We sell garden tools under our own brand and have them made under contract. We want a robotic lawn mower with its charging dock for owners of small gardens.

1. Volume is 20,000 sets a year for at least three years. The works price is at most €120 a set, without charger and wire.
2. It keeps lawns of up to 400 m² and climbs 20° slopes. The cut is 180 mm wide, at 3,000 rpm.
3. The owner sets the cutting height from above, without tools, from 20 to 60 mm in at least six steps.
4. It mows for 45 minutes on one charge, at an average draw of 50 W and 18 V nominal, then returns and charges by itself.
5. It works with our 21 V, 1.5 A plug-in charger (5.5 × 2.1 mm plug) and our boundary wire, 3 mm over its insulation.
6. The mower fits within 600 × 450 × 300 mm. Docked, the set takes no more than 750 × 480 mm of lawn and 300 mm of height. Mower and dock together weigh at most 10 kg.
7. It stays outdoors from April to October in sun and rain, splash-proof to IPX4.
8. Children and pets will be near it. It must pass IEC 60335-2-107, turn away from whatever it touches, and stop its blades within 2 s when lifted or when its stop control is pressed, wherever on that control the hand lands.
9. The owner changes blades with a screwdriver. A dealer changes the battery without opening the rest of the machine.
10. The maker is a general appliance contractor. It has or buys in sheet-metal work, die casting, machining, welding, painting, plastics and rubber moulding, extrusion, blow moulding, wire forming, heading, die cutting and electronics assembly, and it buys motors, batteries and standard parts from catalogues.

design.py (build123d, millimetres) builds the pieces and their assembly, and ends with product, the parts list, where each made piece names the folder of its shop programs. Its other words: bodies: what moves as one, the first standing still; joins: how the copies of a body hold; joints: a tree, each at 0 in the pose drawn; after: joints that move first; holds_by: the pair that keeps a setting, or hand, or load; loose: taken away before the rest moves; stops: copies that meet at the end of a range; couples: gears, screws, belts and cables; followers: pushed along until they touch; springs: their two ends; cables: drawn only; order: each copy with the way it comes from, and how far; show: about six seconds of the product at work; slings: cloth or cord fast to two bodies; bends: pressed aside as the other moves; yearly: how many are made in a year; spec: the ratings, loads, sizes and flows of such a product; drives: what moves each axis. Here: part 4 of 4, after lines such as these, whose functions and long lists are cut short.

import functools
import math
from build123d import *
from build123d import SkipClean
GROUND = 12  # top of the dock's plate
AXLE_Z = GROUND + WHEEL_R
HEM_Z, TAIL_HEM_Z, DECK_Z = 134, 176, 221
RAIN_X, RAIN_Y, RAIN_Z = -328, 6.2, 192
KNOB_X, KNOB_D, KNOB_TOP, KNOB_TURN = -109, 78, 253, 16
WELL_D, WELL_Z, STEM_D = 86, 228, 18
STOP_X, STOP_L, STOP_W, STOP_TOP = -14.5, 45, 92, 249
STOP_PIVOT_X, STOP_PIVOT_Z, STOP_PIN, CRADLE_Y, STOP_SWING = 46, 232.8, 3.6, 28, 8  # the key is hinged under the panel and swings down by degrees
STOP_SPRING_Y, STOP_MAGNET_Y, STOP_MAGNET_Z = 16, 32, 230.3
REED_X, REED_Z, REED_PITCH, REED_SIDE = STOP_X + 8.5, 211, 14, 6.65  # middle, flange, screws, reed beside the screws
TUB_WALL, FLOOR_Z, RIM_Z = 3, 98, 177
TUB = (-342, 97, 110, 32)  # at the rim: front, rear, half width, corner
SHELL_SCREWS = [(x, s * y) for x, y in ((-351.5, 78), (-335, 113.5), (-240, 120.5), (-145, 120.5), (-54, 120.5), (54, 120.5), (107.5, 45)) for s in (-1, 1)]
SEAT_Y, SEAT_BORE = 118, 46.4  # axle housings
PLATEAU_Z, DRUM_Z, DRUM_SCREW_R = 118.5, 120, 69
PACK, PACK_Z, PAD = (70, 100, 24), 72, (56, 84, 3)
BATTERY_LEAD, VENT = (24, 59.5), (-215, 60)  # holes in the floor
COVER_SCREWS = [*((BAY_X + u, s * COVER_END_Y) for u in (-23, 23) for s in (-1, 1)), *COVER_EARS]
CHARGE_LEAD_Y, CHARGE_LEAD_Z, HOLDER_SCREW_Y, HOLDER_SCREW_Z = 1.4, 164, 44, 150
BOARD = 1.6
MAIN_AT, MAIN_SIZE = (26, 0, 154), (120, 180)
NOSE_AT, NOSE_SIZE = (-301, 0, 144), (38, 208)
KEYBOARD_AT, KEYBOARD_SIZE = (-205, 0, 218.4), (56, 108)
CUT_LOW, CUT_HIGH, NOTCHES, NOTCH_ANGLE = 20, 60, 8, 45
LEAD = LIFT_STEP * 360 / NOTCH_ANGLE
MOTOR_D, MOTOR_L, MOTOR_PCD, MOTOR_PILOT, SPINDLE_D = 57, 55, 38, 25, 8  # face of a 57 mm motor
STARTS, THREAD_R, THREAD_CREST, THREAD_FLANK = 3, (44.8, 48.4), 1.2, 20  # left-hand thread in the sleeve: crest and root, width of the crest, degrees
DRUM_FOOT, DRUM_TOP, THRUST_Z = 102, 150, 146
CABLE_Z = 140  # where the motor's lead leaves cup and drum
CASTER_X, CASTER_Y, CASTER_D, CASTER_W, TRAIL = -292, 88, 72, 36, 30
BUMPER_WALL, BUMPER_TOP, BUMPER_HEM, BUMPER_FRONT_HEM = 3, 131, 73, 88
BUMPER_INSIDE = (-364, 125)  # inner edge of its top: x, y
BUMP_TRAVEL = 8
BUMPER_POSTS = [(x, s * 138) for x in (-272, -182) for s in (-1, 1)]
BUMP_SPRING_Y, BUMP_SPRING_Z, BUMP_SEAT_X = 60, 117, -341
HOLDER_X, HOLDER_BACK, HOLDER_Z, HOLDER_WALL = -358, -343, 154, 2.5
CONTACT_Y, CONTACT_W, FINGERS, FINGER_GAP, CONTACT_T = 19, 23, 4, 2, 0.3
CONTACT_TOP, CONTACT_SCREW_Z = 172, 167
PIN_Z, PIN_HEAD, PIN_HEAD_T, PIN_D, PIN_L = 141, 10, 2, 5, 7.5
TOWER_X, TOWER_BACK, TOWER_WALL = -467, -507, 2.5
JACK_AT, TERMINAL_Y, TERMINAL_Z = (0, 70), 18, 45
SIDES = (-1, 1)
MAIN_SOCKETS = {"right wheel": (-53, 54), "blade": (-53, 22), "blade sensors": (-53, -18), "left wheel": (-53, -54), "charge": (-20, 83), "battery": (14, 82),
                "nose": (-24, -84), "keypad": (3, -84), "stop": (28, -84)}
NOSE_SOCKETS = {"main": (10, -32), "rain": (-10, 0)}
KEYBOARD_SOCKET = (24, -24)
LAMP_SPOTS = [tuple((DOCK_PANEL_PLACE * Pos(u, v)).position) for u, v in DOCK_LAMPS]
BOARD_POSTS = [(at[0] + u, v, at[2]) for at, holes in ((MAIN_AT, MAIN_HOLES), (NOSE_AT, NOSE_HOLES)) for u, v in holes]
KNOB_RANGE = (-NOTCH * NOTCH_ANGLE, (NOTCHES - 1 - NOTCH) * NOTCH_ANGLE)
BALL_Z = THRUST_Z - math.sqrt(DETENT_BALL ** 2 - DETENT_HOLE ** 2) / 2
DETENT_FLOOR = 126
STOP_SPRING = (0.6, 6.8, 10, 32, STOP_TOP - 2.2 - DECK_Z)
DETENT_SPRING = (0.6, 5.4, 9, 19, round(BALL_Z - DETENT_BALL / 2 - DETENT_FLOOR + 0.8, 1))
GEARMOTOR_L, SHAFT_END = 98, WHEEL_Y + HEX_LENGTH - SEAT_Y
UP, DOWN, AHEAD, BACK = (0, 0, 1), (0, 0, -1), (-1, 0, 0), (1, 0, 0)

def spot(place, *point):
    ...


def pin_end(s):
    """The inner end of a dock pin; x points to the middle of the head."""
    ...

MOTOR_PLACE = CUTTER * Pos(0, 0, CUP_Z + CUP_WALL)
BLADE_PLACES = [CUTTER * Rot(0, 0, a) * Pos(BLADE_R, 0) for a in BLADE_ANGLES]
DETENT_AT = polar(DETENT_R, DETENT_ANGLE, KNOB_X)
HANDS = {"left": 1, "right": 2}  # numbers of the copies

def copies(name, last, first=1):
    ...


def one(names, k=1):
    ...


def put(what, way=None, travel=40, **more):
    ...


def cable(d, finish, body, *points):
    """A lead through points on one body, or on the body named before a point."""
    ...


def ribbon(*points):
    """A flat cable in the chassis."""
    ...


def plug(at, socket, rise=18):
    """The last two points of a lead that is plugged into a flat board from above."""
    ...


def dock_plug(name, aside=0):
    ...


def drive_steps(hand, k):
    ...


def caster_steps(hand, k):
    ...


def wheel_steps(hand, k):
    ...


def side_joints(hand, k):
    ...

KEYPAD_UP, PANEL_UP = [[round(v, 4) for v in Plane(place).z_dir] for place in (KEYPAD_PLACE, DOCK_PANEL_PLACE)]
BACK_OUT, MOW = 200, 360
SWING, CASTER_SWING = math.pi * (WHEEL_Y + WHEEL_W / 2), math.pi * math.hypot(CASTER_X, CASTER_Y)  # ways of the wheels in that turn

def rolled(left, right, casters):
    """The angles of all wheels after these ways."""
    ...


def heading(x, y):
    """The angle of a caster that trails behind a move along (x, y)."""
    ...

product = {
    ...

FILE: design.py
    "joints": [
        {"name": "travel", "type": "turn-slide", "on": "dock", "moves": "chassis", "at": [0, 0, GROUND], "axis": [1, 0, 0], "about": [0, 0, 1], "range": [0, BACK_OUT + MOW], "loose": True,
         "after": {"travel.slide": BACK_OUT}},  # it leaves the charging head before it steers
        *(joint for hand, k in HANDS.items() for joint in side_joints(hand, k)),
        {"name": "height knob", "type": "hinge", "on": "chassis", "moves": "knob", "at": [KNOB_X, 0, WELL_Z], "axis": [0, 0, 1], "range": list(KNOB_RANGE), "holds_by": ["Detent ball-1", "Lift sleeve-1"]},
        {"name": "detent", "type": "slide", "on": "chassis", "moves": "detent", "at": [*DETENT_AT, BALL_Z], "axis": [0, 0, 1], "range": [-1.3, 0]},
        {"name": "cutter lift", "type": "slide", "on": "chassis", "moves": "deck", "at": [KNOB_X, 0, DRUM_Z], "axis": [0, 0, 1], "range": [turn * LEAD / 360 for turn in KNOB_RANGE]},
        {"name": "spindle", "type": "hinge", "on": "deck", "moves": "spindle", "at": spot(MOTOR_PLACE, 0, 0, 0), "axis": [0, 0, 1]},
        *({"name": f"blade {k + 1}", "type": "hinge", "on": "spindle", "moves": f"blade {k + 1}", "at": spot(place, 0, 0, 0), "axis": [0, 0, 1]} for k, place in enumerate(BLADE_PLACES)),
        {"name": "bump", "type": "slide", "on": "chassis", "moves": "bumper", "at": [BUMPER_POSTS[0][0], 0, BUMPER_TOP], "axis": [1, 0, 0], "range": [0, BUMP_TRAVEL]},
        {"name": "stop key", "type": "hinge", "on": "chassis", "moves": "stop key", "at": [STOP_PIVOT_X, 0, STOP_PIVOT_Z], "axis": [0, 1, 0], "range": [-STOP_SWING, 0]},
    ],
    "stops": [
        *({"joint": "height knob", "at": turn, "between": ["Lift sleeve-1", "Guide drum-1"]} for turn in KNOB_RANGE),
        {"joint": "stop key", "at": 0, "between": ["Stop key-1", "Rear panel-1"]}, {"joint": "stop key", "at": -STOP_SWING, "between": ["Stop key-1", "Shell-1"]},
        *({"joint": "bump", "at": at, "between": ["Bumper-1", "Tub-1"]} for at in (0, BUMP_TRAVEL)),
    ],
    "couples": [{"follows": "cutter lift", "drive": "height knob", "ratio": LEAD / 360, "between": ["Motor cup-1", "Thread segment-1"], "left": True, "starts": STARTS}],
    "followers": [{"joint": "detent", "between": ["Detent ball-1", "Lift sleeve-1"], "toward": 1}],
    "springs": [
        *({"copy": f"Bumper spring-{k + 1}", "from": ["chassis", [BUMP_SEAT_X, s * BUMP_SPRING_Y, BUMP_SPRING_Z]], "to": ["bumper", [BUMPER_INSIDE[0] - 0.1, s * BUMP_SPRING_Y, BUMP_SPRING_Z]]} for k, s in enumerate(SIDES)),
        *({"copy": f"Stop spring-{k + 1}", "from": ["chassis", [STOP_X, s * STOP_SPRING_Y, DECK_Z]], "to": ["stop key", [STOP_X, s * STOP_SPRING_Y, DECK_Z + STOP_SPRING[4]]]} for k, s in enumerate(SIDES)),
        {"copy": "Detent spring-1", "from": ["chassis", [*DETENT_AT, DETENT_FLOOR]], "to": ["detent", [*DETENT_AT, DETENT_FLOOR + DETENT_SPRING[4]]]},
    ],
    "slings": [["Bellows-1", "chassis", "deck"]],  # clamped to tub and cup, it folds as the deck rises, and is no stop
    "bends": [[f"Charging contact-{k}", f"Dock pin-{k}"] for k in (1, 2)],
    "drives": [
        *({"joint": f"{hand} wheel", "by": one("Wheel motor, Wheel shaft", k), "rated": 3, "peak": 4.5, "speed": 162, "brake": False} for hand, k in HANDS.items()),
        {"joint": "spindle", "by": one("Blade motor, Blade motor rotor"), "rated": 0.18, "peak": 0.3, "speed": 18000, "brake": False},
    ],
    # Supply and signals:
    #   VB, 18 V (15 to 21), 7 A at most: the pack's plug, battery lead, 10 A fuse and the main switch, a MOSFET on the main board. VM: VB behind the stop's MOSFET, for the three bridges.
    #   Main switch: the first key closes it by a core of its own and the controller holds it; once off, nothing draws on the pack. The dock's charge wakes the mower too.
    #   From VB: 12 V, 0.1 A for the blade's gate drivers; 5 V, 1 A for the motors' Hall sensors and the buzzer; 3.3 V, 0.5 A for controller, radio, sensor and keypad boards.
    #   Charge, 21 V 1.5 A: plug-in charger, supply socket, switch on the dock board, dock pins, charging contacts, charge leads, diode and switch on the main board; a resistor past that switch wakes a flat pack.
    #   Wheel motors, 1.5 A peak each: a bridge each, by one lead with three phases and five Hall wires.
    #   Blade motor, 4 A, and 6.5 A as it starts with the wheels at rest: its bridge, by a phase lead and a lead for Hall sensors and thermistor; the controller eases its load as it warms.
    #   The bridge's low sides brake it in 0.6 s, with VM off too, and by themselves while the controller is in reset.
    #   Stop key: two reed switches in series, by the stop leads; either one clears a latch that cuts VM, as does a reset of the controller. VM stays off until the mower is started by the keys.
    #   Wire coils, Hall sensors for bump and lift, rain studs: sensor board, by the nose's flat cable. Keys and lamps: keypad board, by its flat cable.
    #   The shell's leads are long enough to be unplugged with the shell lifted. Leads end at their sockets, studs and contacts without their plugs and ring lugs
    "cables": [
        cable(5, "black rubber", "chassis", *((BATTERY_LEAD[0], y, PACK_Z + z) for y, z in ((-61, 12), (-56.6, 1), (-46, -3.4), (-36, -3.4), (35, -3.4), (45, -3.4), (55.4, 1), (BATTERY_LEAD[1], 12))),
              (*BATTERY_LEAD, FLOOR_Z - 3), (*BATTERY_LEAD, FLOOR_Z + 8), (31, 84, 132), (38, 99, 154), (40, 97, 176), (40, 88, 183), *plug(MAIN_AT, MAIN_SOCKETS["battery"])),
        *(cable(4.5, "black rubber", "chassis", (-6, s * (SEAT_Y - GEARMOTOR_L), AXLE_Z + 6), (-12, s * 10, AXLE_Z + 8), (-26, s * 14, AXLE_Z + 8), (-33, s * 32, 139), (-43, s * 48, 152), (-43, s * 54, 174), (-35, s * 54, 181), *plug(MAIN_AT, MAIN_SOCKETS[f"{hand} wheel"]))
          for hand, s in zip(HANDS, SIDES)),
        *(cable(d, finish, "chassis", ("deck", tuple(spot(MOTOR_PLACE, -12, s * 8, MOTOR_L))), ("deck", tuple(spot(MOTOR_PLACE, -12, s * 8, MOTOR_L + 14))), ("deck", tuple(spot(MOTOR_PLACE, 8, s * 14, MOTOR_L + 28))),
                (KNOB_X + 33, s * 6, 162), (KNOB_X + 37, s * 2, CABLE_Z + 4), (KNOB_X + 48, s * 2, CABLE_Z), (KNOB_X + 62, s * 6, CABLE_Z), (-39.5, s * 17, 145), (-38.5, s * 22, 158), (-39, s * 21, 174), (-33, s * 20, 181), *plug(MAIN_AT, MAIN_SOCKETS[name]))
          for name, s, d, finish in (("blade", 1, 3.5, "red plastic"), ("blade sensors", -1, 3, "grey plastic"))),
        *ribbon(*plug(NOSE_AT, NOSE_SOCKETS["main"], 14)[::-1], (-270, -45, 166), (-190, -92, 165), (-60, -97, 170), (-10, -88, 182), *plug(MAIN_AT, MAIN_SOCKETS["nose"])),
        *ribbon((KEYBOARD_AT[0] + KEYBOARD_SOCKET[0], KEYBOARD_SOCKET[1], KEYBOARD_AT[2] + BOARD + 1), (-171, -27, 221), (-160, -50, 205), (-110, -78, 192), (10, -84, 188), *plug(MAIN_AT, MAIN_SOCKETS["keypad"])),
        *(cable(2, "grey plastic", "chassis", (REED_X + 12, s * STOP_MAGNET_Y, REED_Z + 3), (REED_X + 19, s * STOP_MAGNET_Y, REED_Z), (22, s * STOP_MAGNET_Y, 199), (60, 30 + 14 * s, 194 + 2 * s),
                (76 + 2 * s, -20, 194), (66 + 2 * s, -72, 188), *plug(MAIN_AT, (MAIN_SOCKETS["stop"][0] + 2 * s, MAIN_SOCKETS["stop"][1])))
          for s in SIDES),
        *(cable(1.2, "yellow plastic", "chassis", (RAIN_X, s * RAIN_Y, RAIN_Z - 10), (RAIN_X + 8, s * RAIN_Y, RAIN_Z - 16), (-262, s * 12, 188), (-232, s * 12, 172),
                (-262, s * 6, 164), (-300, s * 2, 168), *plug(NOSE_AT, (NOSE_SOCKETS["rain"][0], s), 12)) for s in SIDES),
        *(cable(2, finish, "chassis", (HOLDER_X - 2, s * (CONTACT_Y - 2.5), CONTACT_SCREW_Z), (HOLDER_X - 6, s * 7, CHARGE_LEAD_Z + 1), *((x, s * CHARGE_LEAD_Y, CHARGE_LEAD_Z) for x in (HOLDER_X, TUB[0] - 4, TUB[0] + 8)),
                (-315, 20 + s * 1.2, 168), (-200, 92 + s * 1.2, 166), (-50, 97 + s * 1.2, 172), (-6, 86, 182), *plug(MAIN_AT, (MAIN_SOCKETS["charge"][0] + s * 1.2, MAIN_SOCKETS["charge"][1])))
          for s, finish in zip(SIDES, ("black plastic", "red plastic"))),
        *(cable(2, finish, "dock", tuple(spot(pin_end(s), 9, 0, 1.5)), tuple(spot(pin_end(s), 15, 0, 8)), (-420, s * 4, PIN_Z - 2), (-452, 20 + s * 4, 134), (-466, 24 + s, 124), *dock_plug("pins")) for s, finish in zip(SIDES, ("black plastic", "red plastic"))),
        *(cable(1, finish, "dock", (x, y + s * 0.6, z - 8), (x - 2, y + s * 0.6, z - 18), (-467, y / 2 - 8 + s * 0.6, 126), *dock_plug(f"lamp {k}", s))
          for k, (x, y, z) in enumerate(LAMP_SPOTS) for s, finish in zip(SIDES, ("black plastic", "red plastic"))),
        cable(3, "red plastic", "dock", (TOWER_BACK + 13, *JACK_AT), (TOWER_BACK + 24, 0, JACK_AT[1] - 2), *dock_plug("supply")),
        *(cable(2, "green plastic", "dock", (TOWER_BACK + 12, s * TERMINAL_Y, TERMINAL_Z), (TOWER_BACK + 21, s * TERMINAL_Y, TERMINAL_Z + 1), (-474, 20 + s * 2, 54), *dock_plug("loop")) for s in SIDES),
    ],
    "order": [
        put("Tub-1"), put(copies("Caster bush", 2), DOWN), put(copies("Caster bush", 4, 3), UP, 80), put("Vent-1", DOWN), put("Vent nut-1", UP, 90), put("Twin grommet-1", AHEAD),
        put("Contact holder-1", AHEAD), put(copies("Holder screw", 2), AHEAD), put(copies("Charging contact", 2), AHEAD), put(copies("Contact screw", 2), AHEAD),
        put("Bellows-1", UP, 135), put("Guide drum-1", UP, 90), put(copies("Drum screw", 4), UP, 80), put("Detent spring-1", UP, 60), put("Detent ball-1", UP, 50),
        {"group": "sleeve", "steps": [put("Lift sleeve-1"), *(put(name, UP, 60) for name in copies("Thread segment", STARTS))]},
        {"group": "cutter", "steps": [  # the motor's leads are laid in the cup's open slot before the sleeve is screwed on, and then sink into the drum's: no plug is threaded
            put("Motor cup-1"), put("Motor O-ring-1", UP, 110), put(one("Blade motor, Blade motor rotor"), UP, 130), put(copies("Motor screw", 4), DOWN),
            put("Cutter hub-1", DOWN), put("Hub screw-1", DOWN), put("Hub set screw-1", BACK), put("@sleeve", UP, 25, lead=-LEAD, at=[KNOB_X, 0, THRUST_Z])]},
        put("@cutter", UP, 175), put("Sleeve cap-1", UP),
        # The battery lead's plug goes up through the floor while the tub is open, and the grommet is put round the lead
        put("Battery pad-1", DOWN), put(one("Battery, Battery plug"), DOWN), put("Battery strap-1", DOWN), put(copies("Strap screw", 2), DOWN), put("Grommet-1", UP, 90),
        *(step for hand, k in HANDS.items() for step in (*drive_steps(hand, k), *caster_steps(hand, k))),
        put(["Main board-1", "Sensor board-1"], UP, 60), put(copies("Board screw", len(BOARD_POSTS)), UP, 50), put("Rim gasket-1", UP),
        {"group": "top", "steps": [
            put("Shell-1"), put("Key mat-1", KEYPAD_UP), put("Keypad overlay-1", KEYPAD_UP), put("Keypad board-1", DOWN, 100), put(copies("Keypad screw", 4), DOWN, 100),
            put(copies("Stud seal", 2), UP), put(copies("Rain stud", 2), UP), put(copies("Stud nut", 2), DOWN, 70), put(copies("Stop spring", 2), UP), {"group": "key", "steps": [put("Stop key-1"), put(copies("Stop magnet", 2), DOWN)]}, put("@key", UP),
            put(copies("Panel screw seal", 4), UP), put("Rear panel-1", UP), put(copies("Panel screw", 4), DOWN, 100), put(copies("Stop switch", 2), DOWN, 100), put(copies("Switch screw", 4), DOWN, 100), put("Knob O-ring-1", UP)]},
        put("@top", UP, 100), put(copies("Shell screw", 2), path=[[0, 0, -80], [-70, 0, 0]]),  # the casters swing aside for the driver
        put(copies("Shell screw", len(SHELL_SCREWS), 3), DOWN, 90), put("Height knob-1", UP), put("Knob screw seal-1", UP), put("Knob screw-1", UP, 50), put("Knob plug-1", UP),
        {"group": "guard", "steps": [put("Bumper-1"), put(copies("Bumper magnet", 2), UP), put(copies("Magnet screw", 2), UP)]}, put("@guard", DOWN, 150), put(copies("Bumper spring", 2), DOWN, 60),
        put(copies("Bumper washer", 4), DOWN, 70), put(copies("Bumper screw", 4), DOWN, 80),
        put("Blade shield-1", DOWN), put(copies("Shield screw", 3), DOWN),
        {"group": "disc", "steps": [put("Cutter disc-1"), put(copies("Blade insert", 3), UP)]}, put("@disc", DOWN), put(copies("Disc screw", 3), DOWN), put(copies("Blade", 3), DOWN), put(copies("Blade screw", 3), DOWN),
        {"group": "door", "steps": [put("Battery cover-1"), put("Bay gasket-1", UP)]}, put("@door", DOWN), put(copies("Cover screw", len(COVER_SCREWS)), DOWN, 60),
        *(step for hand, k in HANDS.items() for step in wheel_steps(hand, k)),
        {"group": "back", "steps": [put("Tower back-1"), put(["Supply socket-1", *copies("Loop terminal", 2)], AHEAD), put(copies("Panel nut", 3), BACK, 50)]},
        {"group": "head", "steps": [put("Charging head-1"), put(copies("Dock pin", 2), BACK), put(copies("Ring terminal", 2), AHEAD, 60), put(copies("Pin screw", 2), AHEAD, 60)]},
        {"group": "dock", "steps": [
            put("Tower front-1"), put("@head", AHEAD, 110), put([*copies("Green lamp", 2), "Red lamp-1"], DOWN, 12), put("Dock overlay-1", PANEL_UP),
            put("Dock board-1", AHEAD), put(copies("Dock board screw", 4), AHEAD), put("@back", AHEAD), put(copies("Tower screw", 4), AHEAD, 60), put("Dock plate-1", DOWN), put(copies("Plate screw", 4), DOWN)]},
        put("@dock", AHEAD, BACK_OUT + MOW),
    ],
    "show": [
        {"move": {"height knob": KNOB_RANGE[1]}, "seconds": 1},
        {"move": {"travel.slide": BACK_OUT, **rolled(BACK_OUT, BACK_OUT, BACK_OUT)}, "seconds": 1.4},
        {"move": {"height knob": NOTCH_ANGLE * 3, "left caster.turn": heading(CASTER_Y, CASTER_X), "right caster.turn": heading(-CASTER_Y, CASTER_X)}, "seconds": 0.8},
        {"move": {"travel.turn": 180, **rolled(BACK_OUT + SWING, BACK_OUT - SWING, BACK_OUT + CASTER_SWING)}, "seconds": 2},
        {"move": {"spindle": 720, "left caster.turn": -180, "right caster.turn": -180}, "seconds": 0.6},
        {"move": {"travel.slide": BACK_OUT + MOW, **rolled(BACK_OUT + SWING - MOW, BACK_OUT - SWING - MOW, BACK_OUT + CASTER_SWING + MOW), "spindle": 3600}, "seconds": 1.8, "steady": True},
        {"move": {"bump": BUMP_TRAVEL, "stop key": -STOP_SWING, "spindle": 3960}, "seconds": 0.5},
    ],
    "spec": {"grams": 9000,
             "volts": 18, "watts": 50, "run_hours": 0.75, "rpm": 3000, "use": "outdoor"},
}
